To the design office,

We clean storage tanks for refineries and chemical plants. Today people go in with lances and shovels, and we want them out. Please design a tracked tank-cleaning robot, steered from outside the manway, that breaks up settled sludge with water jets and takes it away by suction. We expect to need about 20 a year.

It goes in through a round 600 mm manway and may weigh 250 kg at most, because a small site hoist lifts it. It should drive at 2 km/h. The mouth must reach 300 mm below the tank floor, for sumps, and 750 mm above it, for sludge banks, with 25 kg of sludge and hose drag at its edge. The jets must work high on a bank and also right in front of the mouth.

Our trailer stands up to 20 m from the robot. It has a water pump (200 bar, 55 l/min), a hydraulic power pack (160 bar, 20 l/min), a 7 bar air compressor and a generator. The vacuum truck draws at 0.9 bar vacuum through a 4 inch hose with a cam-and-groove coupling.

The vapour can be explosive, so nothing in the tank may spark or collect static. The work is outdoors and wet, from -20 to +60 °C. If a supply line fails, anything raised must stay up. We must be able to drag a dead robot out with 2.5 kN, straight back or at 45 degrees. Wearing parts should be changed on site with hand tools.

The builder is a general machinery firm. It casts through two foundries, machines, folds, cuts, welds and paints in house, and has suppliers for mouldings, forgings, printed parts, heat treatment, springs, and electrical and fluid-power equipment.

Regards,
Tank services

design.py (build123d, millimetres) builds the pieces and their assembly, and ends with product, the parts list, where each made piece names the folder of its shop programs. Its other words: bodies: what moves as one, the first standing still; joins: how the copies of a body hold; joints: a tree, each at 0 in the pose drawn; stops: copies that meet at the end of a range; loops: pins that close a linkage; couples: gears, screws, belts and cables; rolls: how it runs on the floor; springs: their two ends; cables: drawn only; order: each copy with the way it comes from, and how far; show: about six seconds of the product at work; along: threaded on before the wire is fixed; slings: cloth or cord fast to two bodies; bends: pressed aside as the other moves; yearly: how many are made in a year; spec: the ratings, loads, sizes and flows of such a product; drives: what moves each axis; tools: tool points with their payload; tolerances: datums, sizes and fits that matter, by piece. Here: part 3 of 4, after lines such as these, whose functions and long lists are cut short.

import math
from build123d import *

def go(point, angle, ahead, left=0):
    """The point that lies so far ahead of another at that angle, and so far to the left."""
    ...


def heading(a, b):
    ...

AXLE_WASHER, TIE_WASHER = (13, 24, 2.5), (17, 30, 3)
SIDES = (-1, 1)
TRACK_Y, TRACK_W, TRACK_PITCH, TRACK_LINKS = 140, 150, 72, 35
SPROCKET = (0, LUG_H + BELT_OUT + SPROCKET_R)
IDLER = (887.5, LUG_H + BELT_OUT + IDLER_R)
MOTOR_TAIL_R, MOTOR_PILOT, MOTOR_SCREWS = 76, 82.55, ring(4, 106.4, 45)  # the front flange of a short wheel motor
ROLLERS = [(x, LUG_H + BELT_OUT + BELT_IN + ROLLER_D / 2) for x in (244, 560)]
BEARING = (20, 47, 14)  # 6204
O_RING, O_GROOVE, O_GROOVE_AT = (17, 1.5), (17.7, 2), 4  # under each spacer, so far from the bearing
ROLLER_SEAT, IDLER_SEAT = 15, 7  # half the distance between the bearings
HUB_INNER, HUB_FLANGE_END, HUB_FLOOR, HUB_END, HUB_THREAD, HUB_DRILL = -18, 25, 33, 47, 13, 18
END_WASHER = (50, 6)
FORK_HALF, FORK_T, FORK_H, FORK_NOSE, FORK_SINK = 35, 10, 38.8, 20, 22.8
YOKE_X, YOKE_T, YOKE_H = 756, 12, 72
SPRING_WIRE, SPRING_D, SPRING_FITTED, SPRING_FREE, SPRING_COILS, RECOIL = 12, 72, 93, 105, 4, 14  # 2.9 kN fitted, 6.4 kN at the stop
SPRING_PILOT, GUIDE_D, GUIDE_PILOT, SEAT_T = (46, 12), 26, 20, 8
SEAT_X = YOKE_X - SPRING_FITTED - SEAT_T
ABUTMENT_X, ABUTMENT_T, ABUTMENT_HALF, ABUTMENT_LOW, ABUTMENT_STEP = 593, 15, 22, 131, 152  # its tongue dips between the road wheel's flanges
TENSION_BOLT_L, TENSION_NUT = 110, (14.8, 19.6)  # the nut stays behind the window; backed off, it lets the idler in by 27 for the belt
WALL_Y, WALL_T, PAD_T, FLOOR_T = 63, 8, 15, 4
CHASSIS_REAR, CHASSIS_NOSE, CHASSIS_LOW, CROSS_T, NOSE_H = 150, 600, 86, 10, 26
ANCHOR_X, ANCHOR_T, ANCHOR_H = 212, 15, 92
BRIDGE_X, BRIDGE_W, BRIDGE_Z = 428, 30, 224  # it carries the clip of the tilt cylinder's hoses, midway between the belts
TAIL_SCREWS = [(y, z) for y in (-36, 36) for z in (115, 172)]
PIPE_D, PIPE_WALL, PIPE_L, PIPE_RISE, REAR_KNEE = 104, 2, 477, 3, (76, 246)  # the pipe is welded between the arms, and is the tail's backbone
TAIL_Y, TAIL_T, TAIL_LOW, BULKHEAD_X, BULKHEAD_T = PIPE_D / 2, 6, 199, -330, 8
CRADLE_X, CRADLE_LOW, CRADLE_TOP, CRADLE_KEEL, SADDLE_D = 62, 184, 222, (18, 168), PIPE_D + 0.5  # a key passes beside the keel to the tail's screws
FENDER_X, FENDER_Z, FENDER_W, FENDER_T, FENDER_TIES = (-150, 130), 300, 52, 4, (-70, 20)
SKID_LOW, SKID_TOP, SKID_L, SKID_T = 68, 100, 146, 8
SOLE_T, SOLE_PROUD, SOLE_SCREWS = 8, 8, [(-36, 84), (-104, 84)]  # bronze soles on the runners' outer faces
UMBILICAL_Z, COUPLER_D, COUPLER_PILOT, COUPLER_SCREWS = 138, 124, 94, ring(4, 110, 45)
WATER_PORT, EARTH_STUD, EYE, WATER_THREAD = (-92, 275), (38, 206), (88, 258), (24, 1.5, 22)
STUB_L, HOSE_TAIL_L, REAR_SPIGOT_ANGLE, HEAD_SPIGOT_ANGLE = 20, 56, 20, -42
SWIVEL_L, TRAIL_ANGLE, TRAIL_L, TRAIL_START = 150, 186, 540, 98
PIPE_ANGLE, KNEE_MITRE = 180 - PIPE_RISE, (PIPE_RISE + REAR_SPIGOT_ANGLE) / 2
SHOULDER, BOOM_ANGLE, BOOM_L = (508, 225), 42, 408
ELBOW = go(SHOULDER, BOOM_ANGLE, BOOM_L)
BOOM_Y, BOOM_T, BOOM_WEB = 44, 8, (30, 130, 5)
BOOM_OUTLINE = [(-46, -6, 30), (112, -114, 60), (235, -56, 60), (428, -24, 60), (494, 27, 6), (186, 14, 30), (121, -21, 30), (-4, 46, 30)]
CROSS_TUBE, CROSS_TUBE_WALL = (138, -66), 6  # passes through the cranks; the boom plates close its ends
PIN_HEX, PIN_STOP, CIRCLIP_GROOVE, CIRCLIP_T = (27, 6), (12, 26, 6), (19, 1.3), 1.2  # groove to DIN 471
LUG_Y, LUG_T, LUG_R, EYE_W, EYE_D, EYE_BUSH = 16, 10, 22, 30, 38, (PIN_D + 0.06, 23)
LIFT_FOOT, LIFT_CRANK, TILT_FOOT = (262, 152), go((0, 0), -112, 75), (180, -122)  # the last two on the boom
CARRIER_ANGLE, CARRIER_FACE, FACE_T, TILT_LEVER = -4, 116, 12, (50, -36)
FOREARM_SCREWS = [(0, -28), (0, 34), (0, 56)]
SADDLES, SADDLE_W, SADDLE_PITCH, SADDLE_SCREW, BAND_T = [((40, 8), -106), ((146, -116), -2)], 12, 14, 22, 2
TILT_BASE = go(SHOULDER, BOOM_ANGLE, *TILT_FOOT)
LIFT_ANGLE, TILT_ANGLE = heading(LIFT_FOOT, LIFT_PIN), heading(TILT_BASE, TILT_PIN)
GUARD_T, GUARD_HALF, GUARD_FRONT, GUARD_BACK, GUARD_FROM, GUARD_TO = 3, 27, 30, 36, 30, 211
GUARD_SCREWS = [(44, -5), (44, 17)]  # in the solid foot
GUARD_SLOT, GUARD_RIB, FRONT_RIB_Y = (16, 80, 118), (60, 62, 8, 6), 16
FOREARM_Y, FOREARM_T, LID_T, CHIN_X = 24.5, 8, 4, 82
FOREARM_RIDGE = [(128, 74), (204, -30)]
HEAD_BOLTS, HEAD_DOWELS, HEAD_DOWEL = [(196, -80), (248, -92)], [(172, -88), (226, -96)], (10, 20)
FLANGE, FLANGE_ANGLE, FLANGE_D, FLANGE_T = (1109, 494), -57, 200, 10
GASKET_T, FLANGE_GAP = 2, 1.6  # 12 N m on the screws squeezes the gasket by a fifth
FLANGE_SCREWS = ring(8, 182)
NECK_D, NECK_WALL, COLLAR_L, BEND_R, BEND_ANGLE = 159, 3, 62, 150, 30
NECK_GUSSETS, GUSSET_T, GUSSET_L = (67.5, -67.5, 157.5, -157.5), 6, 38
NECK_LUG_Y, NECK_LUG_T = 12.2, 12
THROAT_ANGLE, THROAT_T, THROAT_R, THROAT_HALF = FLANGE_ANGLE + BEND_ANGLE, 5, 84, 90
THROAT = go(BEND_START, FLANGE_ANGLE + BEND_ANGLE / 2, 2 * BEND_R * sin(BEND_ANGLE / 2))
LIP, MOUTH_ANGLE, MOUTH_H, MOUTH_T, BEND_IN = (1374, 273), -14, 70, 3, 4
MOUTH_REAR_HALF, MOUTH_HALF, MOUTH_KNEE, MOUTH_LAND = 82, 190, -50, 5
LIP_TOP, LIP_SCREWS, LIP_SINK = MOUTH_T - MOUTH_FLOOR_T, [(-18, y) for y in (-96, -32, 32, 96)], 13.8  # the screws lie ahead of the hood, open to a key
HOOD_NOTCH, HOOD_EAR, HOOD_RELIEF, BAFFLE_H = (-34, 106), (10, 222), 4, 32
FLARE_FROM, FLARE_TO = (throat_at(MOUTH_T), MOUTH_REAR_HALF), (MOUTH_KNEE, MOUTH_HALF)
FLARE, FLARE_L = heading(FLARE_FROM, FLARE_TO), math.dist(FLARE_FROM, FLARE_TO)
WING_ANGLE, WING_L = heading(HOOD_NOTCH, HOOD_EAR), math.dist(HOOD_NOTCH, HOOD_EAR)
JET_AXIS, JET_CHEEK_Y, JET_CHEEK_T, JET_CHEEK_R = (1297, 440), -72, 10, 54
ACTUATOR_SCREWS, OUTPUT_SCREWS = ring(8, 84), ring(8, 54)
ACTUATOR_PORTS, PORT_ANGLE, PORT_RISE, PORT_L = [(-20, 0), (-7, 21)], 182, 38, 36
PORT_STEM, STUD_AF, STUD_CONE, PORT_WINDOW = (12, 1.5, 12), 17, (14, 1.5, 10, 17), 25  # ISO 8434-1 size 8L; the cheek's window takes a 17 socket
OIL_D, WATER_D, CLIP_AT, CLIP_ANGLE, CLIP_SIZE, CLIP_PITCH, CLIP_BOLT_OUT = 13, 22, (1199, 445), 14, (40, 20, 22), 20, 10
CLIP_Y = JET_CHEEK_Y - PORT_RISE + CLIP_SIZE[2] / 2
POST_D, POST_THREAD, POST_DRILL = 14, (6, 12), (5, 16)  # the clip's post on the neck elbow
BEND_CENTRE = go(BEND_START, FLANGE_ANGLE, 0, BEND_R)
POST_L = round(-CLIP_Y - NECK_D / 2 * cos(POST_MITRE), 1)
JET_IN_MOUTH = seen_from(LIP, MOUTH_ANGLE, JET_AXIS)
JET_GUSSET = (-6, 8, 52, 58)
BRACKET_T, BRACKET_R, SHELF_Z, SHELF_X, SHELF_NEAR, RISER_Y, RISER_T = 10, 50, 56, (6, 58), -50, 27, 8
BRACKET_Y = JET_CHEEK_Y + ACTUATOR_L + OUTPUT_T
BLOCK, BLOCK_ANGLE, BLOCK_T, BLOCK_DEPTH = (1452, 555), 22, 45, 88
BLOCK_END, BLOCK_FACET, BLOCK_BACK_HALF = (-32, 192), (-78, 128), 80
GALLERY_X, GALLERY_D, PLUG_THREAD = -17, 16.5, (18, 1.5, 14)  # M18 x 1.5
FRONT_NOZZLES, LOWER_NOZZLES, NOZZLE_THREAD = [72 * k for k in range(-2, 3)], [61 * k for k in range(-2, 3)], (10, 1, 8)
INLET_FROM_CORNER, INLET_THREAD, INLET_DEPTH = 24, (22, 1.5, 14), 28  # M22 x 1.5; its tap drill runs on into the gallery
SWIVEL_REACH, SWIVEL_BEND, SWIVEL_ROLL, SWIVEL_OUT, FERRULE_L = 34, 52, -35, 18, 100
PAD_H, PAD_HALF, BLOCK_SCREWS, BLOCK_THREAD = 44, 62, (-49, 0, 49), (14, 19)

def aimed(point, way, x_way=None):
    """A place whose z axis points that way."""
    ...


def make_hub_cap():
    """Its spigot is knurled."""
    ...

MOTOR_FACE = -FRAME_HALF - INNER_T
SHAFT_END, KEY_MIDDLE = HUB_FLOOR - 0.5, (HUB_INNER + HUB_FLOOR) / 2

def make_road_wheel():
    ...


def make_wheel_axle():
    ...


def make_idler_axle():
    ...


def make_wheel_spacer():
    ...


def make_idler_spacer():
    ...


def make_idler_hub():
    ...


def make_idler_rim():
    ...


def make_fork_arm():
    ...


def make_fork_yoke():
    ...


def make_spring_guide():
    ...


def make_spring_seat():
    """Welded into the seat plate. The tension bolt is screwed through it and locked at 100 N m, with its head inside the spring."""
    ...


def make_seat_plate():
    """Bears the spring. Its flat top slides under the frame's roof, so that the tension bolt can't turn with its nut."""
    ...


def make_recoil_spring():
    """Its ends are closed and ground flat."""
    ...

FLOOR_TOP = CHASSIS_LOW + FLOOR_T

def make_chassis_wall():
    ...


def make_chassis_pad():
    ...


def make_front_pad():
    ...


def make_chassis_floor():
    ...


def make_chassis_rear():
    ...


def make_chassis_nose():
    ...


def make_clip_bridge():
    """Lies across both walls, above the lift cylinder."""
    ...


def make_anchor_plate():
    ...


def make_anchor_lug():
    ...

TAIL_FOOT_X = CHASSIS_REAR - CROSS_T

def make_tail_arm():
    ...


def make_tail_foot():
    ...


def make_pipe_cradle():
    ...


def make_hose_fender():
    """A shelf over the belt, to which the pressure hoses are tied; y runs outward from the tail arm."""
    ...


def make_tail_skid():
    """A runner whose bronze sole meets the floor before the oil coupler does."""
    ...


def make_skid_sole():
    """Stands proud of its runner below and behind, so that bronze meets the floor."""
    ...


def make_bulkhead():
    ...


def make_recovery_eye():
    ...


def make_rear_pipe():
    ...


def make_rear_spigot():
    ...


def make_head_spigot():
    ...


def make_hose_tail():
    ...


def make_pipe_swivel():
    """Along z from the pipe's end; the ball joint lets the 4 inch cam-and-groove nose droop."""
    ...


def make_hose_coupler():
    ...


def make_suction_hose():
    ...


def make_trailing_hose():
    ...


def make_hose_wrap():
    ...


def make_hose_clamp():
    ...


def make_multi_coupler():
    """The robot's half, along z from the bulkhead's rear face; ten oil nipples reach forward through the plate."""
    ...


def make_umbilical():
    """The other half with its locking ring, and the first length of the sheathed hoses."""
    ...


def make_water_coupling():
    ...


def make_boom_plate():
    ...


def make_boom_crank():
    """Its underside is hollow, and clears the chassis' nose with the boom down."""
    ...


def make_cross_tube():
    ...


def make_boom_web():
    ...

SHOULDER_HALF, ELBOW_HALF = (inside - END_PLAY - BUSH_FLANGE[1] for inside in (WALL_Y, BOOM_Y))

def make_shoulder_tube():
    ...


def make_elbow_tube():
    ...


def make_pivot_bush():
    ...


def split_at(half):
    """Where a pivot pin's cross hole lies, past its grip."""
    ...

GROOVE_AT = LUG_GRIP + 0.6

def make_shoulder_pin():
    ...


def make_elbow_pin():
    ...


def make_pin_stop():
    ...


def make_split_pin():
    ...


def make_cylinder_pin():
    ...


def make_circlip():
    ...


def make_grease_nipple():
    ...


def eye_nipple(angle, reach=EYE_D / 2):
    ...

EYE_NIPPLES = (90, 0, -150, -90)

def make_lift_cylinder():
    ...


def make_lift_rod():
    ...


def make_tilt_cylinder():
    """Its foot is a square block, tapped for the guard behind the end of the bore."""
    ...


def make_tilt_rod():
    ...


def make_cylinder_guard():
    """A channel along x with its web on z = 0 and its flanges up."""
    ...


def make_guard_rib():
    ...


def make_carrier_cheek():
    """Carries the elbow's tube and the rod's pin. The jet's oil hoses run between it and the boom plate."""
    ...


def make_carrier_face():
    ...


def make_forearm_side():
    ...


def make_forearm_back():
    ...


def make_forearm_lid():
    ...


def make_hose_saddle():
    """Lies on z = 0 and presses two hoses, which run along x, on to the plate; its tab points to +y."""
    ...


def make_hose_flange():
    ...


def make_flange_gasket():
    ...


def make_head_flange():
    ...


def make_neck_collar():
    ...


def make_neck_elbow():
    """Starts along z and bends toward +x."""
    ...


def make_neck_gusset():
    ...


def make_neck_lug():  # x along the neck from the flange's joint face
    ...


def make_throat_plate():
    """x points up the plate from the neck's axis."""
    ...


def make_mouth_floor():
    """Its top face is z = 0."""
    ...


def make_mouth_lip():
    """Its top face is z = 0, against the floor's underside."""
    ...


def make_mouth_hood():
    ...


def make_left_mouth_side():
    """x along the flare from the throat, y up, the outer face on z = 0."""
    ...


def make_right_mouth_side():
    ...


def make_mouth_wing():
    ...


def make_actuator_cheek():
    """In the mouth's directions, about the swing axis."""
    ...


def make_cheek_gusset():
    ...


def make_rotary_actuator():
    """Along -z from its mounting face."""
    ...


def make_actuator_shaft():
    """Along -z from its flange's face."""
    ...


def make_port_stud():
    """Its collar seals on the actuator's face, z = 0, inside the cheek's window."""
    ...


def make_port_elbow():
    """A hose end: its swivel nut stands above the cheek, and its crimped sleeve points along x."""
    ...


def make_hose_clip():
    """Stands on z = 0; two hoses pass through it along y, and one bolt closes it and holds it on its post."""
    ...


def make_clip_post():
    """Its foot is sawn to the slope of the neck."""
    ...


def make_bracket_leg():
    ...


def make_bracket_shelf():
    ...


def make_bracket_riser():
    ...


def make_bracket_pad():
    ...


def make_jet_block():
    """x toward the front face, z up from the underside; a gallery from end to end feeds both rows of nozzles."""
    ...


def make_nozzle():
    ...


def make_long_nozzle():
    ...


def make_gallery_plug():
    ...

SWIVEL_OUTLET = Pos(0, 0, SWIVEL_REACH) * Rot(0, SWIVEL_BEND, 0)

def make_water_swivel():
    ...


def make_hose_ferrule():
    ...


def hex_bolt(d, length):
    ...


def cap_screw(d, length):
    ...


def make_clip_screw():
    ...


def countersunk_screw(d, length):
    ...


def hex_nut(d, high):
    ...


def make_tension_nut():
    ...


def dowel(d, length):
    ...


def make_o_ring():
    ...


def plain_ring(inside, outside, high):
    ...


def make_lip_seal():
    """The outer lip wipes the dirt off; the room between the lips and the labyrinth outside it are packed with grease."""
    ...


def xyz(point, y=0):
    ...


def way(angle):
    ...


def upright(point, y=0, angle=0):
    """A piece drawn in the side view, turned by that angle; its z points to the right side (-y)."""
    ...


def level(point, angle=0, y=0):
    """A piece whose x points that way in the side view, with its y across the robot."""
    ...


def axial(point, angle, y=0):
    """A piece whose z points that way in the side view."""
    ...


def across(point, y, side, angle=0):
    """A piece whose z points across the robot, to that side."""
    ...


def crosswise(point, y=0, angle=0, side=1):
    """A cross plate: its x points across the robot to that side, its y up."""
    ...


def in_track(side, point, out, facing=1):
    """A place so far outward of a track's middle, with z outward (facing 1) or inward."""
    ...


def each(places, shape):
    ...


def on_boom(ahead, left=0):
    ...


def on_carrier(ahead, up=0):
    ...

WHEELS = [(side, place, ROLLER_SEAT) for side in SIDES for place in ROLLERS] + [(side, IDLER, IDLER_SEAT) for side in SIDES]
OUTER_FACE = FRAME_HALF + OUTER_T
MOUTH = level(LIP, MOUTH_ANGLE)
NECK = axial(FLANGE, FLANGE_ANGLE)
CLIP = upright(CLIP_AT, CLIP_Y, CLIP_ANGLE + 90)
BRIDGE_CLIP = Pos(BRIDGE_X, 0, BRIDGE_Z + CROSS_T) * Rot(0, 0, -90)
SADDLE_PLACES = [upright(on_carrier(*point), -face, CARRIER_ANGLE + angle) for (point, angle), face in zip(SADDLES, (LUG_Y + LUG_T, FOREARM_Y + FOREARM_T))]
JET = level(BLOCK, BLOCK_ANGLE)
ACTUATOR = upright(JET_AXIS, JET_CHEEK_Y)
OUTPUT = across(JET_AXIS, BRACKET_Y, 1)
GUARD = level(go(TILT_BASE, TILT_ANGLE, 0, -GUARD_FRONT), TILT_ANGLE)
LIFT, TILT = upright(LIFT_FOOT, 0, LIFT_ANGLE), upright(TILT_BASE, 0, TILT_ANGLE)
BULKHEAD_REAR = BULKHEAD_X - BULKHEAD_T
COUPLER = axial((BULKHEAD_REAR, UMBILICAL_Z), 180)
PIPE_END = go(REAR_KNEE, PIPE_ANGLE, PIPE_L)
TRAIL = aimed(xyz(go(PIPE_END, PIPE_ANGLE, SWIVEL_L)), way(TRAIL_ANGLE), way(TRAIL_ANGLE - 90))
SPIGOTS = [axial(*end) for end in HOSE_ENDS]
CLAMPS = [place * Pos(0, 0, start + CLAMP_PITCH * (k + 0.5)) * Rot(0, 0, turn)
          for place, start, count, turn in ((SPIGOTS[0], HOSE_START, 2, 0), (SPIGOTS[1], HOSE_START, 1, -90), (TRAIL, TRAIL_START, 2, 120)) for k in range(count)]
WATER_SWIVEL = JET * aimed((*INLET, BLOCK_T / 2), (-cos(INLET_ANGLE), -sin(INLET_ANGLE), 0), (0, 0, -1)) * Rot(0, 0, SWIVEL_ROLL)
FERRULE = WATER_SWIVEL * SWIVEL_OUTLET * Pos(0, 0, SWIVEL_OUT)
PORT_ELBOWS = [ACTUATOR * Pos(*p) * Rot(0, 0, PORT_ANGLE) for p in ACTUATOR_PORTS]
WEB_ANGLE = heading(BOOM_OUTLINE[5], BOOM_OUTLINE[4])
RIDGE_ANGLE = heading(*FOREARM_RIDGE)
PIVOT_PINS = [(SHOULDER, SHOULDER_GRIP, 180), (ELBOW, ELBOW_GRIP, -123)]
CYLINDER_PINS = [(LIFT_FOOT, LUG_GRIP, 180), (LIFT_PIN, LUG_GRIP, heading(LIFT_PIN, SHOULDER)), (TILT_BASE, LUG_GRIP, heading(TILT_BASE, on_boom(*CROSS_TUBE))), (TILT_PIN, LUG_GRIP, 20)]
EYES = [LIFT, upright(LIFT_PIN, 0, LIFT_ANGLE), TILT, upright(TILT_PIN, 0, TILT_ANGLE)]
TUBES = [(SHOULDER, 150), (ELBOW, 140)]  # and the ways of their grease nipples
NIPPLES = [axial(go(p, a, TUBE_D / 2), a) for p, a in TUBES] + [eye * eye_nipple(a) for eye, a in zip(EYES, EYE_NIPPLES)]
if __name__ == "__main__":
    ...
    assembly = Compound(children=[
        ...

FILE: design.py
        *each([in_track(s, SPROCKET, HUB_FLOOR + END_WASHER[1]) for s in SIDES], hex_bolt(10, 25)),  # Shaft bolt, thread lock
        *each([in_track(s, SPROCKET, HUB_END) for s in SIDES], make_hub_cap()),  # Hub cap
        *each([in_track(s, p, 0) for s in SIDES for p in ROLLERS], make_road_wheel()),  # Road wheel
        *each([in_track(s, p, 0) for s in SIDES for p in ROLLERS], make_wheel_axle()),  # Wheel axle
        *each([in_track(s, p, out, f) for s in SIDES for p in ROLLERS for out, f in ((MOTOR_FACE, -1), (OUTER_FACE, 1))], plain_ring(*AXLE_WASHER)),  # Axle washer
        *each([in_track(s, p, out + f * AXLE_WASHER[2], f) for s in SIDES for p in ROLLERS for out, f in ((MOTOR_FACE, -1), (OUTER_FACE, 1))], hex_bolt(12, 25)),  # Axle bolt, thread lock
        *each([in_track(s, p, f * seat, f) for s, p, seat in WHEELS for f in SIDES], plain_ring(BEARING[0], 28.6, BEARING[2])),  # Bearing inner ring
        *each([in_track(s, p, f * seat, f) for s, p, seat in WHEELS for f in SIDES], plain_ring(28.8, BEARING[1], BEARING[2])),  # Bearing outer ring
        *each([in_track(s, p, f * (seat + BEARING[2] + 0.5), f) for s, p, seat in WHEELS for f in SIDES], make_lip_seal()),  # Lip seal
        *each([in_track(s, p, f * (seat + BEARING[2] + O_GROOVE_AT + O_GROOVE[1] / 2), f) for s, p, seat in WHEELS for f in SIDES], make_o_ring()),  # Axle O-ring
        *each([in_track(s, p, f * (ROLLER_SEAT + BEARING[2]), f) for s in SIDES for p in ROLLERS for f in SIDES], make_wheel_spacer()),  # Wheel spacer
        *each([in_track(s, IDLER, f * (IDLER_SEAT + BEARING[2]), f) for s in SIDES for f in SIDES], make_idler_spacer()),  # Idler spacer
        *each([in_track(s, IDLER, 0) for s in SIDES], make_idler_hub()),  # Idler hub
        *each([in_track(s, IDLER, 0) for s in SIDES], make_idler_rim()),  # Idler rim
        *each([in_track(s, IDLER, 0) for s in SIDES], make_idler_axle()),  # Idler axle
        *each([in_track(s, IDLER, f * (FORK_HALF + FORK_T / 2), f) for s in SIDES for f in SIDES], make_fork_arm()),  # Fork arm
        *each([in_track(s, IDLER, f * (FORK_HALF + FORK_T - 0.2), f) for s in SIDES for f in SIDES], countersunk_screw(10, 25)),  # Fork screw
        *each([crosswise((YOKE_X + YOKE_T / 2, IDLER[1]), s * TRACK_Y) for s in SIDES], make_fork_yoke()),  # Fork yoke
        *each([axial((YOKE_X, IDLER[1]), 180, s * TRACK_Y) for s in SIDES], make_spring_guide()),  # Spring guide
        *each([axial((SEAT_X + SEAT_T, IDLER[1]), 0, s * TRACK_Y) for s in SIDES], make_recoil_spring()),  # Recoil spring
        *each([axial((SEAT_X, IDLER[1]), 0, s * TRACK_Y) for s in SIDES], make_spring_seat()),  # Spring seat
        *each([crosswise((SEAT_X + SEAT_T / 2, IDLER[1]), s * TRACK_Y) for s in SIDES], make_seat_plate()),  # Seat plate
        *each([axial((SEAT_X + SEAT_T + SPRING_PILOT[1], IDLER[1]), 0, s * TRACK_Y) for s in SIDES], hex_bolt(16, TENSION_BOLT_L)),  # Tension bolt
        *each([axial((ABUTMENT_X + ABUTMENT_T, IDLER[1]), 0, s * TRACK_Y) for s in SIDES], make_tension_nut()),  # Tension nut

        *each([upright((0, 0), s * (WALL_Y + WALL_T / 2)) for s in SIDES], make_chassis_wall()),  # Chassis wall
        *each([upright((0, 0), s * (WALL_Y + WALL_T + PAD_T / 2)) for s in SIDES], make_chassis_pad()),  # Chassis pad
        *each([upright((0, 0), s * (WALL_Y + WALL_T + PAD_T / 2)) for s in SIDES], make_front_pad()),  # Front pad
        Pos(CHASSIS_REAR + CROSS_T, 0, CHASSIS_LOW + FLOOR_T / 2) * make_chassis_floor(),  # Chassis floor-1
        crosswise((CHASSIS_REAR + CROSS_T / 2, 0)) * make_chassis_rear(),  # Chassis rear-1
        crosswise((CHASSIS_NOSE + CROSS_T / 2, CHASSIS_LOW)) * make_chassis_nose(),  # Chassis nose-1
        crosswise((ANCHOR_X + ANCHOR_T / 2, FLOOR_TOP)) * make_anchor_plate(),  # Anchor plate-1
        *each([upright(LIFT_FOOT, s * (LUG_Y + LUG_T / 2)) for s in SIDES], make_anchor_lug()),  # Anchor lug
        Pos(BRIDGE_X, 0, BRIDGE_Z + CROSS_T / 2) * make_clip_bridge(),  # Clip bridge-1

        *each([upright((0, 0), s * (TAIL_Y + TAIL_T / 2)) for s in SIDES], make_tail_arm()),  # Tail arm
        crosswise((TAIL_FOOT_X + CROSS_T / 2, 0)) * make_tail_foot(),  # Tail foot-1
        *each([axial((TAIL_FOOT_X, z), 180, y) for y, z in TAIL_SCREWS], cap_screw(10, 20)),  # Tail screw
        crosswise((CRADLE_X, 0)) * make_pipe_cradle(),  # Pipe cradle-1
        *each([aimed((0, s * (TAIL_Y + TAIL_T), FENDER_Z + FENDER_T / 2), (0, 0, s), (1, 0, 0)) for s in SIDES], make_hose_fender()),  # Hose fender
        *each([upright((BULKHEAD_REAR, 0), s * (TAIL_Y + SKID_T / 2)) for s in SIDES], make_tail_skid()),  # Tail skid
        *each([upright((BULKHEAD_REAR, 0), s * (TAIL_Y + SKID_T + SOLE_T / 2)) for s in SIDES], make_skid_sole()),  # Skid sole
        *each([across((BULKHEAD_REAR + x, z), s * (TAIL_Y + SKID_T + SOLE_T), s) for s in SIDES for x, z in SOLE_SCREWS], cap_screw(8, 16)),  # Sole screw
        crosswise((BULKHEAD_X - BULKHEAD_T / 2, 0)) * make_bulkhead(),  # Bulkhead-1
        upright((BULKHEAD_REAR, EYE[1]), EYE[0], 180) * make_recovery_eye(),  # Recovery eye-1
        aimed(xyz(REAR_KNEE), way(PIPE_ANGLE), way(PIPE_ANGLE - 90)) * make_rear_pipe(),  # Rear pipe-1
        SPIGOTS[0] * make_rear_spigot(),  # Rear spigot-1
        *each([spigot * Pos(0, 0, STUB_L) for spigot in SPIGOTS], make_hose_tail()),  # Hose tail
        aimed(xyz(PIPE_END), way(PIPE_ANGLE), way(PIPE_ANGLE - 90)) * make_pipe_swivel(),  # Pipe swivel-1
        TRAIL * make_hose_coupler(),  # Hose coupler-1
        TRAIL * Pos(0, 0, TRAIL_START) * make_trailing_hose(),  # Trailing hose-1
        TRAIL * Pos(0, 0, 152) * make_hose_wrap(),  # Hose wrap-1
        make_suction_hose(),  # Suction hose-1
        *each(CLAMPS, make_hose_clamp()),  # Hose clamp
        COUPLER * make_multi_coupler(),  # Multi coupler-1
        *each([COUPLER * Pos(x, y, 8) for x, y in COUPLER_SCREWS], cap_screw(8, 16)),  # Coupler screw
        COUPLER * make_umbilical(),  # Umbilical-1
        axial((BULKHEAD_REAR, WATER_PORT[1]), 180, WATER_PORT[0]) * make_water_coupling(),  # Water coupling-1
        axial((BULKHEAD_X, WATER_PORT[1]), 0, WATER_PORT[0]) * hex_nut(WATER_THREAD[0], 12),  # Bulkhead nut-1
        axial((BULKHEAD_X, EARTH_STUD[1]), 0, EARTH_STUD[0]) * hex_bolt(8, 25),  # Earth stud-1
        axial((BULKHEAD_REAR, EARTH_STUD[1]), 180, EARTH_STUD[0]) * hex_nut(8, 6.8),  # Earth nut-1

        *each([upright(SHOULDER, s * (BOOM_Y + BOOM_T / 2), BOOM_ANGLE) for s in SIDES], make_boom_plate()),  # Boom plate
        *each([upright(SHOULDER, s * (LUG_Y + LUG_T / 2), BOOM_ANGLE) for s in SIDES], make_boom_crank()),  # Boom crank
        upright(on_boom(*CROSS_TUBE)) * make_cross_tube(),  # Cross tube-1
        level(on_boom(*go(BOOM_OUTLINE[5], WEB_ANGLE, BOOM_WEB[0], -9)), BOOM_ANGLE + WEB_ANGLE) * make_boom_web(),  # Boom web-1
        upright(SHOULDER, 0, TUBES[0][1]) * make_shoulder_tube(),  # Shoulder tube-1

        upright(ELBOW, 0, TUBES[1][1]) * make_elbow_tube(),  # Elbow tube-1
        *each(NIPPLES, make_grease_nipple()),  # Grease nipple
        *each([across(p, s * half, s) for p, half in ((SHOULDER, SHOULDER_HALF), (ELBOW, ELBOW_HALF)) for s in SIDES], make_pivot_bush()),  # Pivot bush
        upright(SHOULDER, 0, PIVOT_PINS[0][2] + 30) * make_shoulder_pin(),  # Shoulder pin-1
        upright(ELBOW, 0, PIVOT_PINS[1][2] + 30) * make_elbow_pin(),  # Elbow pin-1
        *each([upright(go(p, a, (PIN_HEX[0] + PIN_STOP[0]) / 2 + 0.3), half + PIN_STOP[2] / 2, a) for p, half, a in PIVOT_PINS + CYLINDER_PINS], make_pin_stop()),  # Pin stop
        *each([upright(p, -split_at(half), a + 30) for p, half, a in PIVOT_PINS], make_split_pin()),  # Split pin
        *each([upright(p, 0, a + 30) for p, _, a in CYLINDER_PINS], make_cylinder_pin()),  # Cylinder pin
        *each([upright(p, -GROOVE_AT - 0.05, 90) for p, _, _ in CYLINDER_PINS], make_circlip()),  # Circlip
        *each([eye * Pos(0, 0, -EYE_W / 2) for eye in EYES], plain_ring(*EYE_BUSH, EYE_W)),  # Eye bush
        LIFT * make_lift_cylinder(),  # Lift cylinder-1
        EYES[1] * make_lift_rod(),  # Lift rod-1
        TILT * make_tilt_cylinder(),  # Tilt cylinder-1
        EYES[3] * make_tilt_rod(),  # Tilt rod-1
        GUARD * make_cylinder_guard(),  # Cylinder guard-1
        *each([GUARD * aimed((GUARD_RIB[0], s * (GUARD_HALF + GUARD_T), GUARD_FRONT), (0, 0, s), (1, 0, 0)) for s in SIDES] + [GUARD * aimed((GUARD_RIB[0], FRONT_RIB_Y, 0), (0, 1, 0), (1, 0, 0))], make_guard_rib()),  # Guard rib
        *each([across(go(TILT_BASE, TILT_ANGLE, *p), s * (GUARD_HALF + GUARD_T), s) for s in SIDES for p in GUARD_SCREWS], cap_screw(8, 12)),  # Guard screw

        *each([upright(ELBOW, s * (LUG_Y + LUG_T / 2), CARRIER_ANGLE) for s in SIDES], make_carrier_cheek()),  # Carrier cheek
        crosswise(on_carrier(CARRIER_FACE - FACE_T / 2), 0, CARRIER_ANGLE) * make_carrier_face(),  # Carrier face-1
        *each([axial(on_carrier(CARRIER_FACE - FACE_T, up), CARRIER_ANGLE + 180, y) for y, up in FOREARM_SCREWS], cap_screw(12, 25)),  # Forearm screw, thread lock
        *each([upright(ELBOW, s * (FOREARM_Y + FOREARM_T / 2), CARRIER_ANGLE) for s in SIDES], make_forearm_side()),  # Forearm side
        crosswise(on_carrier(CARRIER_FACE + FACE_T / 2), 0, CARRIER_ANGLE) * make_forearm_back(),  # Forearm back-1
        level(on_carrier(*go(FOREARM_RIDGE[0], RIDGE_ANGLE, 14, -5)), CARRIER_ANGLE + RIDGE_ANGLE) * make_forearm_lid(),  # Forearm lid-1
        *each([across(on_carrier(*p), s * (FOREARM_Y + FOREARM_T), s) for s in SIDES for p in HEAD_BOLTS], hex_bolt(12, 20)),  # Head bolt, thread lock
        *each([across(on_carrier(*p), s * (FOREARM_Y + FOREARM_T), -s) for s in SIDES for p in HEAD_DOWELS], dowel(*HEAD_DOWEL)),  # Head dowel
        *each(SADDLE_PLACES, make_hose_saddle()),  # Hose saddle
        *each([saddle * Pos(0, SADDLE_SCREW, BAND_T) for saddle in SADDLE_PLACES], make_clip_screw()),  # Clip screw

        NECK * Pos(0, 0, -FLANGE_GAP - FLANGE_T / 2) * make_hose_flange(),  # Hose flange-1
        SPIGOTS[1] * make_head_spigot(),  # Head spigot-1
        NECK * Pos(0, 0, -FLANGE_GAP / 2) * make_flange_gasket(),  # Flange gasket-1
        *each([NECK * aimed((x, y, -FLANGE_GAP - FLANGE_T), (0, 0, -1)) for x, y in FLANGE_SCREWS], cap_screw(8, 25)),  # Flange screw
        NECK * Pos(0, 0, FLANGE_T / 2) * make_head_flange(),  # Head flange-1
        NECK * Pos(0, 0, FLANGE_T) * make_neck_collar(),  # Neck collar-1
        NECK * Pos(0, 0, COLLAR_L) * make_neck_elbow(),  # Neck elbow-1
        *each([NECK * Rot(0, 0, 180 + a) * Pos(NECK_D / 2, 0, FLANGE_T) * Rot(90, 0, 0) for a in NECK_GUSSETS], make_neck_gusset()),  # Neck gusset
        *each([upright(FLANGE, s * (NECK_LUG_Y + NECK_LUG_T / 2), FLANGE_ANGLE) for s in SIDES], make_neck_lug()),  # Neck lug
        axial(go(THROAT, THROAT_ANGLE, THROAT_T / 2), THROAT_ANGLE) * make_throat_plate(),  # Throat plate-1
        MOUTH * Pos(0, 0, MOUTH_T) * make_mouth_floor(),  # Mouth floor-1
        MOUTH * Pos(0, 0, LIP_TOP) * make_mouth_lip(),  # Mouth lip-1
        *each([MOUTH * Pos(x, y, MOUTH_T - 0.2) for x, y in LIP_SCREWS], countersunk_screw(6, 12)),  # Lip screw
        MOUTH * Pos(0, 0, MOUTH_H - MOUTH_T / 2) * make_mouth_hood(),  # Mouth hood-1
        MOUTH * Pos(FLARE_FROM[0], -MOUTH_REAR_HALF, MOUTH_T) * Rot(0, 0, -FLARE) * Rot(90, 0, 0) * make_right_mouth_side(),  # Right mouth side-1
        MOUTH * Pos(FLARE_FROM[0], MOUTH_REAR_HALF, MOUTH_T) * Rot(0, 0, FLARE) * Rot(90, 0, 0) * make_left_mouth_side(),  # Left mouth side-1
        *each([MOUTH * Pos(HOOD_NOTCH[0], s * HOOD_NOTCH[1], MOUTH_T) * Rot(0, 0, s * WING_ANGLE) * Pos(0, s * MOUTH_T / 2) * Rot(90, 0, 0) for s in SIDES], make_mouth_wing()),  # Mouth wing
        upright(JET_AXIS, JET_CHEEK_Y - JET_CHEEK_T / 2, MOUTH_ANGLE) * make_actuator_cheek(),  # Actuator cheek-1
        crosswise(go(LIP, MOUTH_ANGLE, JET_IN_MOUTH[0] + JET_GUSSET[0], MOUTH_H), JET_CHEEK_Y - JET_CHEEK_T, MOUTH_ANGLE, -1) * make_cheek_gusset(),  # Cheek gusset-1

        ACTUATOR * make_rotary_actuator(),  # Rotary actuator-1
        OUTPUT * make_actuator_shaft(),  # Actuator shaft-1
        *each([ACTUATOR * Pos(x, y, JET_CHEEK_T) for x, y in ACTUATOR_SCREWS] + [OUTPUT * Pos(x, y, BRACKET_T) for x, y in OUTPUT_SCREWS], cap_screw(8, 20)),  # Actuator screw
        *each(PORT_ELBOWS, make_port_stud()),  # Port stud
        *each(PORT_ELBOWS, make_port_elbow()),  # Port elbow
        upright(CLIP_AT, CLIP_Y + POST_L, heading(BEND_CENTRE, CLIP_AT)) * make_clip_post(),  # Clip post-1
        *each([CLIP, BRIDGE_CLIP], make_hose_clip()),  # Hose clip
        upright(JET_AXIS, BRACKET_Y + BRACKET_T / 2) * make_bracket_leg(),  # Bracket leg-1
        level(go(JET_AXIS, 0, 0, SHELF_Z + BRACKET_T / 2)) * make_bracket_shelf(),  # Bracket shelf-1
        *each([upright(JET_AXIS, s * (RISER_Y + RISER_T / 2)) for s in SIDES], make_bracket_riser()),  # Bracket riser
        JET * aimed((-BLOCK_DEPTH - BRACKET_T / 2, 0, BLOCK_T / 2), (1, 0, 0), (0, 0, 1)) * make_bracket_pad(),  # Bracket pad-1
        *each([JET * aimed((-BLOCK_DEPTH - BRACKET_T, y, BLOCK_T / 2), (-1, 0, 0)) for y in BLOCK_SCREWS], cap_screw(10, 20)),  # Block screw
        JET * make_jet_block(),  # Jet block-1
        *each([JET * aimed((0, y, BLOCK_T / 2), (1, 0, 0)) for y in FRONT_NOZZLES] + [JET * aimed((GALLERY_X, y, 0), (0, 0, -1)) for y in LOWER_NOZZLES if y], make_nozzle()),  # Nozzle
        JET * aimed((GALLERY_X, 0, 0), (0, 0, -1)) * make_long_nozzle(),  # Long nozzle-1
        *each([JET * aimed((GALLERY_X, s * BLOCK_END[1], BLOCK_T / 2), (0, s, 0)) for s in SIDES], make_gallery_plug()),  # Gallery plug
        WATER_SWIVEL * make_water_swivel(),  # Water swivel-1
        FERRULE * make_hose_ferrule(),  # Hose ferrule-1
    ])


# ---------------------------------------------------------------- product
# The cut edges of all steel plates are broken 0.3 before welding, by tumbling or with a chamfer mill; they are drawn square
S355, STAINLESS, C45 = "structural steel S355", "stainless steel 316", "steel C45"
GREEN, BLACK, BRIGHT = "#1f9a3c paint", "#17181b paint", "stainless steel"
MADE = {
    (S355, GREEN): ["Outer plate", "Inner plate", "Motor rib", "Frame roof", "Frame end", "Frame web", "Abutment", "Guide rail", "Tie tube", "Fork arm", "Fork yoke", "Spring guide", "Spring seat", "Seat plate",
                    "Chassis wall", "Chassis pad", "Front pad", "Chassis floor", "Chassis rear", "Chassis nose", "Anchor plate", "Anchor lug", "Clip bridge", "Boom plate", "Boom crank", "Boom web",
                    "Cross tube", "Shoulder tube", "Elbow tube", "Pin stop", "Guard rib", "Carrier cheek", "Carrier face"],
    ("mild steel S235", GREEN): ["Cylinder guard"],
    ("wear steel 450 HB", BLACK): ["Sprocket", "Idler rim"],
    (S355, BLACK): ["Tail arm", "Tail foot", "Pipe cradle", "Hose fender", "Tail skid", "Bulkhead", "Recovery eye", "Forearm side", "Forearm back", "Forearm lid",
                    "Bracket leg", "Bracket shelf", "Bracket riser", "Bracket pad"],
    (S355, "zinc steel"): ["End washer"],
    (C45, BLACK): ["Sprocket hub", "Hub cap", "Road wheel", "Idler hub"],
    (STAINLESS, BLACK): ["Rear pipe", "Rear spigot", "Hose flange", "Head spigot", "Jet block"],
    (STAINLESS, BRIGHT): ["Wheel axle", "Idler axle", "Head flange", "Neck collar", "Neck gusset", "Neck lug", "Throat plate", "Mouth floor", "Mouth hood",
                          "Right mouth side", "Left mouth side", "Mouth wing", "Actuator cheek", "Cheek gusset", "Clip post"],
    ("stainless steel 420", BRIGHT): ["Shoulder pin", "Cylinder pin"],
    ("stainless steel 420", "blackened steel"): ["Wheel spacer", "Idler spacer"],
    ("stainless steel 420", GREEN): ["Elbow pin"],
    ("phosphor bronze", "bronze"): ["Pivot bush", "Mouth lip", "Skid sole"],
    ("spring steel", BLACK): ["Recoil spring"],
    ("rubber NBR", "black rubber"): ["Flange gasket"],
}
# Screws are of class 8.8, or A4-70 on the head. Every screw is set with medium thread lock, except the earth stud, which has a lock nut.
# The axle bolts take 50 N m (21 kN) and the fork screws 35 N m (17 kN), which the collars of the 316 axles bear.
FASTENERS = {
    "Tie bolt": "ISO4017 M16x140", "Frame screw, thread lock": "ISO4762 M12x25", "Motor screw, thread lock": "ISO4762 M12x25", "Forearm screw, thread lock": "ISO4762 M12x25", "Window bolt": "ISO4017 M10x12",
    "Wheel screw": "ISO4762 M10x25", "Shaft bolt, thread lock": "ISO4017 M10x25", "Axle washer": "ISO7089 M12", "Axle bolt, thread lock": "ISO4017 M12x25", "Fork screw": "ISO10642 M10x25",
    "Tension bolt": "ISO4017 M16x110", "Tension nut": "ISO7040 M16", "Tail screw": "ISO4762 M10x20", "Block screw": "ISO4762 M10x20", "Coupler screw": "ISO4762 M8x16",
    "Frame dowel": "ISO2338 12x24", "Head dowel": "ISO2338 10x20", "Axle O-ring": "ORING 17x1.5", "Bulkhead nut": "ISO4035 M24x1.5",
    "Earth stud": "ISO4017 M8x25", "Earth nut": "ISO4032 M8", "Guard screw": "ISO4762 M8x12", "Head bolt, thread lock": "ISO4017 M12x20",
    "Lip screw": "ISO10642 M6x12", "Sole screw": "ISO4762 M8x16",
    "Flange screw": "ISO4762 M8x25", "Actuator screw": "ISO4762 M8x20", "Tie washer": "ISO7089 M16", "Clip screw": "ISO7380 M6x10",
    "Bearing inner ring": "BEARING 6204", "Bearing outer ring": "BEARING 6204",
}
FASTENER_MAKE = {"Window bolt": {"finish": GREEN},  # blanks a hole for the window's cover, which isn't fitted
                 **dict.fromkeys(("Flange screw", "Actuator screw", "Head bolt, thread lock", "Head dowel", "Block screw", "Clip screw", "Lip screw"), {"finish": BRIGHT, "material": STAINLESS}),
                 **dict.fromkeys(("Axle bolt, thread lock", "Axle washer"), {"finish": BLACK}),
                 "Axle O-ring": {"finish": "black rubber", "material": "rubber FKM"}}


def unit(name, finish, material, grams, *threads, **more):
    return {"bought": name, "finish": finish, "material": material, "grams": grams, **({"threads": list(threads)} if threads else {}), **more}


def tapped(d, pitch, start, end, male=False):
    return {"male": male, "d": d, "pitch": pitch, "from": list(start), "to": list(end)}


def blind(places, d, pitch, depth):
    return [tapped(d, pitch, (x, y, 0), (x, y, -depth)) for x, y in places]


def stem(d, pitch, length, start=0):
    return tapped(d, pitch, (0, 0, start), (0, 0, start - length), male=True)


def eye_thread(angle):
    return tapped(6, 1, *[eye_nipple(angle, d / 2).position for d in (EYE_D, EYE_BUSH[1])])


MOTOR = "hydraulic orbital wheel motor 160 cm3, rated 175 bar, 300 N m at 140 bar, keyed shaft 32, with check valves and high-pressure shaft seal"
LIFT_CYLINDER = "hydraulic cylinder bore 40, rod 22, stroke 66, rated 210 bar, with counterbalance valve"
TILT_CYLINDER = "hydraulic cylinder bore 40, rod 22, stroke 52, rated 210 bar, with counterbalance valve"
ROTARY = "hydraulic helical rotary actuator with inner stops at 140 deg, rated 210 bar, 130 N m at 140 bar"
HOSE = "ribbed suction hose 4 in, antistatic, with steel helix, 0.9 bar vacuum, bend radius 170"
COUPLING = "cam-and-groove coupling 4 in, with swivelling weld end and barbed hose tail"
BOUGHT = {
    "Track": unit("rubber track belt 150 x 72 x 35, antistatic, with steel cores", "black rubber", "rubber NBR", 14000),
    "Track motor": unit(MOTOR, BLACK, "cast iron", 6600, *blind(MOTOR_SCREWS, 12, 1.75, 18)),
    "Motor shaft": unit(MOTOR, "steel", "alloy steel 42CrMo4", 650, tapped(10, 1.5, (0, 0, SHAFT_END), (0, 0, SHAFT_END - 22))),
    "Key": unit("parallel key DIN 6885 A 10 x 8 x 45", "steel", C45, 27),
    "Lip seal": unit("radial shaft seal DIN 3760 AS 25 x 47 x 7 with dust lip, FKM", "black rubber", "rubber FKM", 14),
    "Pipe swivel": unit(COUPLING, BLACK, STAINLESS, 3600),
    "Hose coupler": unit(COUPLING, BLACK, STAINLESS, 2300),
    "Suction hose": unit(HOSE, "#2bb04a plastic", "TPU", 2130, flexible=True),
    "Trailing hose": unit("ribbed suction hose 4 in, antistatic, the first 0.54 m toward the vacuum truck", "#4c9a4e plastic", "TPU", 850, flexible=True),
    "Hose wrap": unit("spiral hose guard for hoses 100 to 120", "black plastic", "HDPE", 100, flexible=True),
    "Hose clamp": unit("bolt hose clamp 104-112", "blackened steel", STAINLESS, 170),
    "Hose tail": unit("barbed weld-on hose tail 4 in, for tube 104 x 2", BRIGHT, STAINLESS, 245),
    "Multi coupler": unit("hydraulic multi-coupler, 4 lines DN10 and 6 lines DN6, 250 bar, fixed half", BLACK, STAINLESS, 2400, tapped(92, 3, (0, 0, 50), (0, 0, 24), male=True)),
    # Coupler half 2.5 kg, hoses 1.3 kg a metre. The other 19.3 m (25 kg) lie on the floor, and are left out with the valve station that they belong to
    "Umbilical": unit("robot's end of the umbilical: multi-coupler half with ring nut, and the first 0.7 m of 4 DN10 and 6 DN5 thermoplastic oil hoses, 210 bar, and earth wire in a 46 sheath",
                      "black rubber", "rubber NBR", 3400, tapped(92, 3, (0, 0, 24), (0, 0, 50))),
    "Water coupling": unit("bulkhead quick coupling 3/4 in with strainer, 250 bar", "blackened steel", STAINLESS, 240, stem(*WATER_THREAD)),
    "Grease nipple": unit("grease nipple DIN 71412 A M6", BRIGHT, STAINLESS, 4, stem(6, 1, 5.5)),
    "Split pin": unit("split pin ISO 1234 3.2 x 36", GREEN, STAINLESS, 1.2),
    "Circlip": unit("circlip DIN 471 20 x 1.2", BRIGHT, "stainless spring steel 301", 1.3, flexible=True),
    "Eye bush": unit("wrapped bronze bush ISO 3547 20 x 23 x 30, with grease hole and pockets", "bronze", "phosphor bronze", 26),
    "Lift cylinder": unit(LIFT_CYLINDER, BLACK, S355, 2200, eye_thread(EYE_NIPPLES[0])),
    "Lift rod": unit(LIFT_CYLINDER, "chrome", C45, 700, eye_thread(EYE_NIPPLES[1])),
    "Tilt cylinder": unit(TILT_CYLINDER, BLACK, S355, 2500, eye_thread(EYE_NIPPLES[2]),
                          *[tapped(8, 1.25, (x, y, s * GUARD_HALF), (x, y, s * (GUARD_HALF - 12))) for x, y in GUARD_SCREWS for s in SIDES]),
    "Tilt rod": unit(TILT_CYLINDER, "chrome", C45, 750, eye_thread(EYE_NIPPLES[3])),
    "Neck elbow": unit("butt-weld elbow 159 x 3, R 150, 30 deg", BRIGHT, STAINLESS, 920),
    "Rotary actuator": unit(ROTARY, BLACK, "ductile iron", 5400, *blind(ACTUATOR_SCREWS, 8, 1.25, 16), *blind(ACTUATOR_PORTS, *PORT_STEM[:2], PORT_STEM[2] + 2)),
    "Actuator shaft": unit(ROTARY, BLACK, "alloy steel 42CrMo4", 900, *blind(OUTPUT_SCREWS, 8, 1.25, 14)),
    "Port stud": unit("straight stud coupling ISO 8434-1 8L, M12 x 1.5 with ED seal, 315 bar", "blackened steel", STAINLESS, 24, stem(*PORT_STEM), stem(*STUD_CONE[:2], 9, STUD_CONE[3])),
    "Port elbow": unit("crimped 90 deg hose end DN6, DKOL 8L with swivel nut M14 x 1.5", "blackened steel", STAINLESS, 60, tapped(*STUD_CONE[:2], *[(0, 0, z) for z in STUD_CONE[2:]])),
    "Hose saddle": unit("rubber-lined twin hose saddle for 2 x 13, band 12", "blackened steel", STAINLESS, 9),
    "Hose clip": unit("twin hose clip for 2 x 13, with its stainless bolt M6", "black plastic", "PP", 30, stem(POST_THREAD[0], 1, CLIP_BOLT_OUT)),
    "Nozzle": unit("jet nozzle 0.8 with holder, M10 x 1 with ED seal, 200 bar", BRIGHT, STAINLESS, 28, stem(*NOZZLE_THREAD)),
    "Long nozzle": unit("jet nozzle 0.8 with long holder, M10 x 1 with ED seal, 200 bar", BRIGHT, STAINLESS, 38, stem(*NOZZLE_THREAD)),
    "Gallery plug": unit("taper socket plug DIN 906 M18 x 1.5, with thread sealant", "blackened steel", STAINLESS, 18, stem(*PLUG_THREAD[:2], 10)),
    "Water swivel": unit("water swivel elbow M22 x 1.5 with ED seal, 250 bar", "blackened steel", STAINLESS, 240, stem(*INLET_THREAD[:2], 12),
                         tapped(*INLET_THREAD[:2], *[(SWIVEL_OUTLET * Pos(0, 0, SWIVEL_OUT + z)).position for z in (12, 0)], male=True)),
    "Hose ferrule": unit("crimped hose end M22 x 1.5 with swivel nut", "chrome", STAINLESS, 380, tapped(*INLET_THREAD[:2], (0, 0, 0), (0, 0, 12))),
}


def c(name, *numbers):
    """Copies of a piece by number; the first one if none is given."""
    return [f"{name}-{n}" for n in numbers or (1,)]


def half_of(name, k, count=1, skip=0):
    """The copies of a piece on side k (1 right, 2 left), which has count of them."""
    return c(name, *range(skip + (k - 1) * count + 1, skip + k * count + 1))


def joins(kind, *groups):
    """Joins each copy of the first group to each copy of the others."""
    return [[a, b, kind] for a in groups[0] for group in groups[1:] for b in group]


def put(copies, source=None, travel=60, **more):
    return {"put": copies, **({"from": [round(v, 4) for v in source], "travel": travel} if source else {}), **more}


def group(name, *steps):
    return {"group": name, "steps": list(steps)}


def both(name, travel=40, count=1, skip=0):
    """Steps that bring a right and a left piece in, each from its own side."""
    return [put(half_of(name, k, count, skip), (0, s, 0), travel) for k, s in TRACKS]


TRACKS = [(1, -1), (2, 1)]
HAND = {1: "right", 2: "left"}
UP, DOWN, FORE, AFT, RIGHT, LEFT = (0, 0, 1), (0, 0, -1), (1, 0, 0), (-1, 0, 0), (0, -1, 0), (0, 1, 0)


def wheel_parts(n):
    """Bearings and seals of wheel n: 1 to 4 are the road wheels, 5 and 6 the idlers."""
    return [half_of(name, n, 2) for name in ("Bearing inner ring", "Bearing outer ring", "Lip seal")]


def wheel_steps(n, axle_copy, spacers, side):
    inner, outer, seals = wheel_parts(n)
    inward, outward, o_rings = (0, -side, 0), (0, side, 0), half_of("Axle O-ring", n, 2)
    return [put([inner[0], outer[0]], inward), put(axle_copy, outward, 110), put([inner[1], outer[1]], outward),
            put(o_rings[:1], inward), put(o_rings[1:], outward), put(seals[:1], inward), put(seals[1:], outward), put(spacers[:1], inward), put(spacers[1:], outward)]


def track_steps(k, side):
    outward, inward, rails, name = (0, side, 0), (0, -side, 0), half_of("Guide rail", k, 4), HAND[k]
    rollers = (2 * k - 1, 2 * k)
    return group(
        f"{name} track unit",
        group(f"{name} frame", put(c("Inner plate", k)), *[put(c(piece, k), outward, 110) for piece in ("Frame roof", "Abutment", "Frame web", "Frame end", "Tie tube")], put(rails[:2] + half_of("Motor rib", k, 2), outward),
              group(f"{name} outer side", put(c("Outer plate", k)), put(rails[2:], inward)), put([f"@{name} outer side"], outward)),
        put([f"@{name} frame"]),
        put(c("Track motor", k) + c("Motor shaft", k), inward, 110), put(half_of("Motor screw, thread lock", k, 4), outward), put(c("Key", k), FORE, 12),
        group(f"{name} drive wheel", put(c("Sprocket hub", k)), put(c("Sprocket", k), inward), put(half_of("Wheel screw", k, 6), inward)),
        put([f"@{name} drive wheel"], outward, 90), *[put(c(piece, k), outward) for piece in ("End washer", "Shaft bolt, thread lock", "Hub cap")],
        *[step for n in rollers for step in (group(f"road wheel {n}", put(c("Road wheel", n)), *wheel_steps(n, c("Wheel axle", n), half_of("Wheel spacer", n, 2), side)), put([f"@road wheel {n}"], DOWN, 100))],
        *[put(c(piece, *[2 * n - back for n in rollers]), source) for back, source in ((1, inward), (0, outward)) for piece in ("Axle washer", "Axle bolt, thread lock")],
        put(half_of("Window bolt", k, 2), outward))


def mounting_steps(k, side):
    outward, inward, name = (0, side, 0), (0, -side, 0), HAND[k]
    arms, fork_screws = half_of("Fork arm", k, 2), half_of("Fork screw", k, 2)
    return [
        put(half_of("Frame dowel", k, 2), outward, 30), track_steps(k, side), put([f"@{name} track unit"], outward, 120),
        put(c("Tie washer", k), outward), put(c("Tie bolt", k), outward, 150), put(half_of("Frame screw, thread lock", k, 2), outward, 140),
        group(f"{name} seat", put(c("Seat plate", k)), put(c("Spring seat", k), FORE)),
        group(f"{name} adjuster", put([f"@{name} seat"]), put(c("Tension bolt", k), FORE, 130), put(c("Tension nut", k), AFT, 70)),
        put([f"@{name} adjuster"], FORE, 380), put(c("Recoil spring", k), FORE, 320),
        group(f"{name} idler unit",
              group(f"{name} fork", put(c("Fork yoke", k)), put(c("Spring guide", k), AFT), put(arms[:1], inward), put(arms[1:], outward)), put([f"@{name} fork"]),
              group(f"{name} idler wheel", put(c("Idler hub", k)), put(c("Idler rim", k), inward), put(half_of("Wheel screw", k, 6, 12), inward), *wheel_steps(4 + k, c("Idler axle", k), half_of("Idler spacer", k, 2), side)),
              put([f"@{name} idler wheel"], FORE, 150), put(fork_screws[:1], inward), put(fork_screws[1:], outward)),
        put([f"@{name} idler unit"], FORE, 260),
        put(c("Track", k), in_place="wound")]  # the endless belt is levered on from the side with the adjuster backed off, then tensioned


def pivot_steps(pin, n):
    return [put(c(pin), LEFT, 170), put(c("Split pin", n), in_place="opened")]


def pin_steps(n):
    return [put(c("Cylinder pin", n), LEFT, 130), put(c("Circlip", n), RIGHT, 60)]


def nipple_step(n):
    return put(c("Grease nipple", n), NIPPLES[n - 1].z_axis.direction, 12)


def tube_steps(n):
    return [put(c("Pivot bush", 2 * n - 1), RIGHT), put(c("Pivot bush", 2 * n), LEFT), nipple_step(n)]


def eye_steps(*eyes):
    return [put(c("Eye bush", *eyes), RIGHT), *[nipple_step(2 + n) for n in eyes]]


ABOVE_MOUTH, BEHIND_FLANGE = way(MOUTH_ANGLE + 90), way(FLANGE_ANGLE + 180)
ORDER = [
    group("chassis", put(c("Chassis floor")), put(c("Chassis rear"), AFT), put(c("Chassis nose"), FORE), put(c("Anchor plate"), UP), put(c("Anchor lug", 1, 2), FORE),
          put(c("Pin stop", 3), LEFT), *both("Chassis wall"), *both("Chassis pad"), *both("Front pad"), put(c("Pin stop", 1), LEFT), put(c("Clip bridge"), UP)),
    put(["@chassis"]),
    group("tail", put(c("Rear pipe")), put(c("Rear spigot"), way(REAR_SPIGOT_ANGLE)), put(c("Hose tail", 1), way(REAR_SPIGOT_ANGLE)),
          put(c("Pipe swivel") + c("Hose coupler"), AFT),  # the swivel is welded on alone, and the coupler locked to it afterwards
          group("bulkhead", put(c("Bulkhead")), put(c("Recovery eye") + c("Tail skid", 1, 2), AFT)), put(["@bulkhead"], DOWN, 100), put(c("Pipe cradle"), DOWN),
          *both("Tail arm"), put(c("Tail foot"), DOWN, 140), *both("Hose fender")),
    put(["@tail"], AFT), put(c("Tail screw", 1, 2, 3, 4), AFT, 30), *both("Skid sole"), *both("Sole screw", count=2),
    put(c("Earth stud"), path=[[40, 0, 0], [0, 0, -160]]), put(c("Earth nut"), AFT),
    put(c("Multi coupler"), AFT, 70), put(c("Coupler screw", 1, 2, 3, 4), AFT), put(c("Water coupling"), AFT), put(c("Bulkhead nut"), FORE),
    group("lift unit", put(c("Lift cylinder") + c("Lift rod")), *eye_steps(1, 2)), put(["@lift unit"], FORE, 400), *pin_steps(1), put(c("Hose clip", 2), UP),
    group("arm",
          group("boom", put(c("Shoulder tube") + c("Cross tube")), *both("Boom crank", 60), put(c("Pin stop", 4, 5), LEFT),
                put(c("Boom plate", 1), RIGHT), put(c("Boom web"), LEFT), put(c("Boom plate", 2), LEFT), put(c("Pin stop", 2), LEFT)),
          put(["@boom"]), *tube_steps(1),
          group("tilt unit", put(c("Tilt cylinder") + c("Tilt rod")), *eye_steps(3, 4),
                group("guard", put(c("Cylinder guard")), *both("Guard rib"), put(c("Guard rib", 3), way(TILT_ANGLE - 90))), put(["@guard"], way(TILT_ANGLE - 90)), *both("Guard screw", count=2)),
          put(["@tilt unit"], way(TILT_ANGLE - 45), 90), *pin_steps(3),
          group("forearm unit",
                group("carrier", put(c("Elbow tube")), *both("Carrier cheek", 60), put(c("Pin stop", 6), LEFT), put(c("Carrier face"), way(CARRIER_ANGLE))), put(["@carrier"]), *tube_steps(2),
                group("forearm", put(c("Forearm back")), *both("Forearm side"), put(c("Forearm lid"), way(CARRIER_ANGLE + RIDGE_ANGLE + 90))), put(["@forearm"], way(CARRIER_ANGLE)),
                put(c("Forearm screw, thread lock", 1, 2, 3), way(CARRIER_ANGLE + 180), 30)),
          put(["@forearm unit"], way(TILT_ANGLE), 180), *pivot_steps("Elbow pin", 2), *pin_steps(4)),
    put(["@arm"], UP, 200), *pivot_steps("Shoulder pin", 1), *pin_steps(2),
    *[step for k, side in TRACKS for step in mounting_steps(k, side)],
    group("head",
          group("suction head", put(c("Head flange")), put(c("Neck collar"), way(FLANGE_ANGLE)), put(c("Neck gusset", 1, 2, 3, 4), way(FLANGE_ANGLE)), put(c("Neck lug", 1, 2), way(FLANGE_ANGLE - 45)),
                put(c("Neck elbow"), way(FLANGE_ANGLE)), put(c("Throat plate"), way(THROAT_ANGLE)),
                group("mouth", put(c("Mouth floor")), put(c("Right mouth side") + c("Left mouth side"), ABOVE_MOUTH), put(c("Mouth wing", 1, 2), ABOVE_MOUTH), put(c("Mouth hood"), ABOVE_MOUTH)),
                put(["@mouth"], way(MOUTH_ANGLE)), put(c("Actuator cheek"), way(MOUTH_ANGLE + 40)), put(c("Cheek gusset") + c("Clip post"), RIGHT)),
          put(["@suction head"]), put(c("Mouth lip"), way(MOUTH_ANGLE - 90)), put(c("Lip screw", 1, 2, 3, 4), ABOVE_MOUTH, 30),
          put(c("Rotary actuator") + c("Actuator shaft"), LEFT, 220), put(c("Actuator screw", *range(1, 9)), RIGHT), put(c("Port stud", 1), RIGHT), put(c("Port stud", 2), RIGHT),
          group("jet unit",
                group("jet bracket", put(c("Bracket shelf")), put(c("Bracket leg"), DOWN), put(c("Bracket riser", 1, 2), UP), put(c("Bracket pad"), way(BLOCK_ANGLE))), put(["@jet bracket"]),
                put(c("Jet block"), way(BLOCK_ANGLE)), put(c("Block screw", 1, 2, 3), way(BLOCK_ANGLE + 180), 30), *both("Gallery plug"),
                put(c("Water swivel"), WATER_SWIVEL.z_axis.direction, 30)),
          put(["@jet unit"], LEFT, 60), put(c("Actuator screw", *range(9, 17)), LEFT)),
    put(["@head"], way(CARRIER_ANGLE + 10), 160), *both("Head bolt, thread lock", count=2), *both("Head dowel", count=2),  # the dowels' holes are reamed through forearm and lugs together
    put(c("Flange gasket"), BEHIND_FLANGE, 30),
    group("hose end", put(c("Hose flange")), put(c("Head spigot"), BEHIND_FLANGE), put(c("Hose tail", 2), way(HEAD_SPIGOT_ANGLE + 180))),
    put(["@hose end"], way(FLANGE_ANGLE + 150), 60), put(c("Flange screw", *range(1, 9)), BEHIND_FLANGE, 30),
    put(c("Hose clamp", 1, 2), way(REAR_SPIGOT_ANGLE), 90), put(c("Hose clamp", 3), way(HEAD_SPIGOT_ANGLE + 180), 90), put(c("Hose clamp", 4, 5), way(TRAIL_ANGLE), 90),
    put(c("Suction hose"), in_place="threaded"),  # bent over the arm and pushed on to its two tails
    put(c("Trailing hose"), way(TRAIL_ANGLE), 90), put(c("Hose wrap"), in_place="wound"), put(c("Umbilical"), AFT),
    put(c("Port elbow", 1), RIGHT, 20), put(c("Port elbow", 2), RIGHT, 20), put(c("Hose ferrule"), FERRULE.z_axis.direction, 20),
    put(c("Hose saddle", 1), path=[[20, 0, -7], [0, -40, 0]]), put(c("Hose clip") + c("Hose saddle", 2), RIGHT), put(c("Clip screw", 1, 2), RIGHT),
    put(c("Nozzle", 1, 2, 3, 4, 5), way(BLOCK_ANGLE), 20), put(c("Nozzle", 6, 7, 8, 9) + c("Long nozzle"), way(BLOCK_ANGLE - 90), 20),
]

BODIES, JOINS, JOINTS, COUPLES = {"chassis": c("Chassis floor")}, [], [], []

for k, side in TRACKS:
    name, y, rails = HAND[k], side * TRACK_Y, half_of("Guide rail", k, 4)
    BODIES[f"{name} sprocket"] = [*[f"{piece}-{k}" for piece in ("Sprocket", "Sprocket hub", "Hub cap", "Motor shaft", "Key", "End washer", "Shaft bolt, thread lock")], *half_of("Wheel screw", k, 6)]
    BODIES[f"{name} fork"] = [*[f"{piece}-{k}" for piece in ("Fork yoke", "Spring guide", "Idler axle")], *half_of("Fork arm", k, 2), *half_of("Fork screw", k, 2), *half_of("Idler spacer", k, 2),
                              *half_of("Axle O-ring", 4 + k, 2), *wheel_parts(4 + k)[0]]
    JOINTS += [{"name": f"{name} track", "type": "hinge", "on": "chassis", "moves": f"{name} sprocket", "at": xyz(SPROCKET, y), "axis": LEFT},
               {"name": f"{name} recoil", "type": "slide", "on": "chassis", "moves": f"{name} fork", "at": xyz(IDLER, y), "axis": FORE, "range": [-RECOIL, 0]}]
    # MAG fillet welds
    JOINS += joins("weld", c("Inner plate", k), c("Frame roof", k), c("Frame end", k), c("Frame web", k), c("Abutment", k), c("Tie tube", k), rails[:2])
    JOINS += joins("weld", half_of("Motor rib", k, 2), c("Inner plate", k), c("Frame end", k)) + joins("press", c("Chassis pad", k), half_of("Frame dowel", k, 2))
    JOINS += joins("press", half_of("Head dowel", k, 2), c("Forearm side", k), c("Neck lug", k))
    JOINS += joins("weld", c("Outer plate", k), c("Frame roof", k), c("Frame end", k), c("Tie tube", k), rails[2:]) + joins("weld", c("Frame roof", k), c("Abutment", k))
    JOINS += joins("weld", c("Fork yoke", k), half_of("Fork arm", k, 2), c("Spring guide", k)) + joins("weld", c("Seat plate", k), c("Spring seat", k))
    JOINS += joins("press", c("Sprocket hub", k), c("Hub cap", k))
    wheels = [(n, f"{name} {end} wheel", "chassis", place, c("Road wheel", n), c("Wheel axle", n), []) for n, end, place in zip((2 * k - 1, 2 * k), ("rear", "middle"), ROLLERS)]
    wheels.append((4 + k, f"{name} idler", f"{name} fork", IDLER, c("Idler hub", k), c("Idler axle", k), c("Idler rim", k) + half_of("Wheel screw", k, 6, 12)))
    for n, wheel, carrier, place, hub, shaft, rim in wheels:
        inner, outer, seals = wheel_parts(n)
        BODIES[wheel] = hub + rim + outer + seals
        JOINS += joins("press", hub, outer, seals) + joins("press", shaft, inner)
        JOINTS.append({"name": wheel, "type": "hinge", "on": carrier, "moves": wheel, "at": xyz(place, y), "axis": LEFT})
        COUPLES.append({"follows": wheel, "drive": f"{name} track", "between": [(rim or hub)[0], f"Sprocket-{k}"], "belt": f"Track-{k}"})

PAIR = (1, 2)
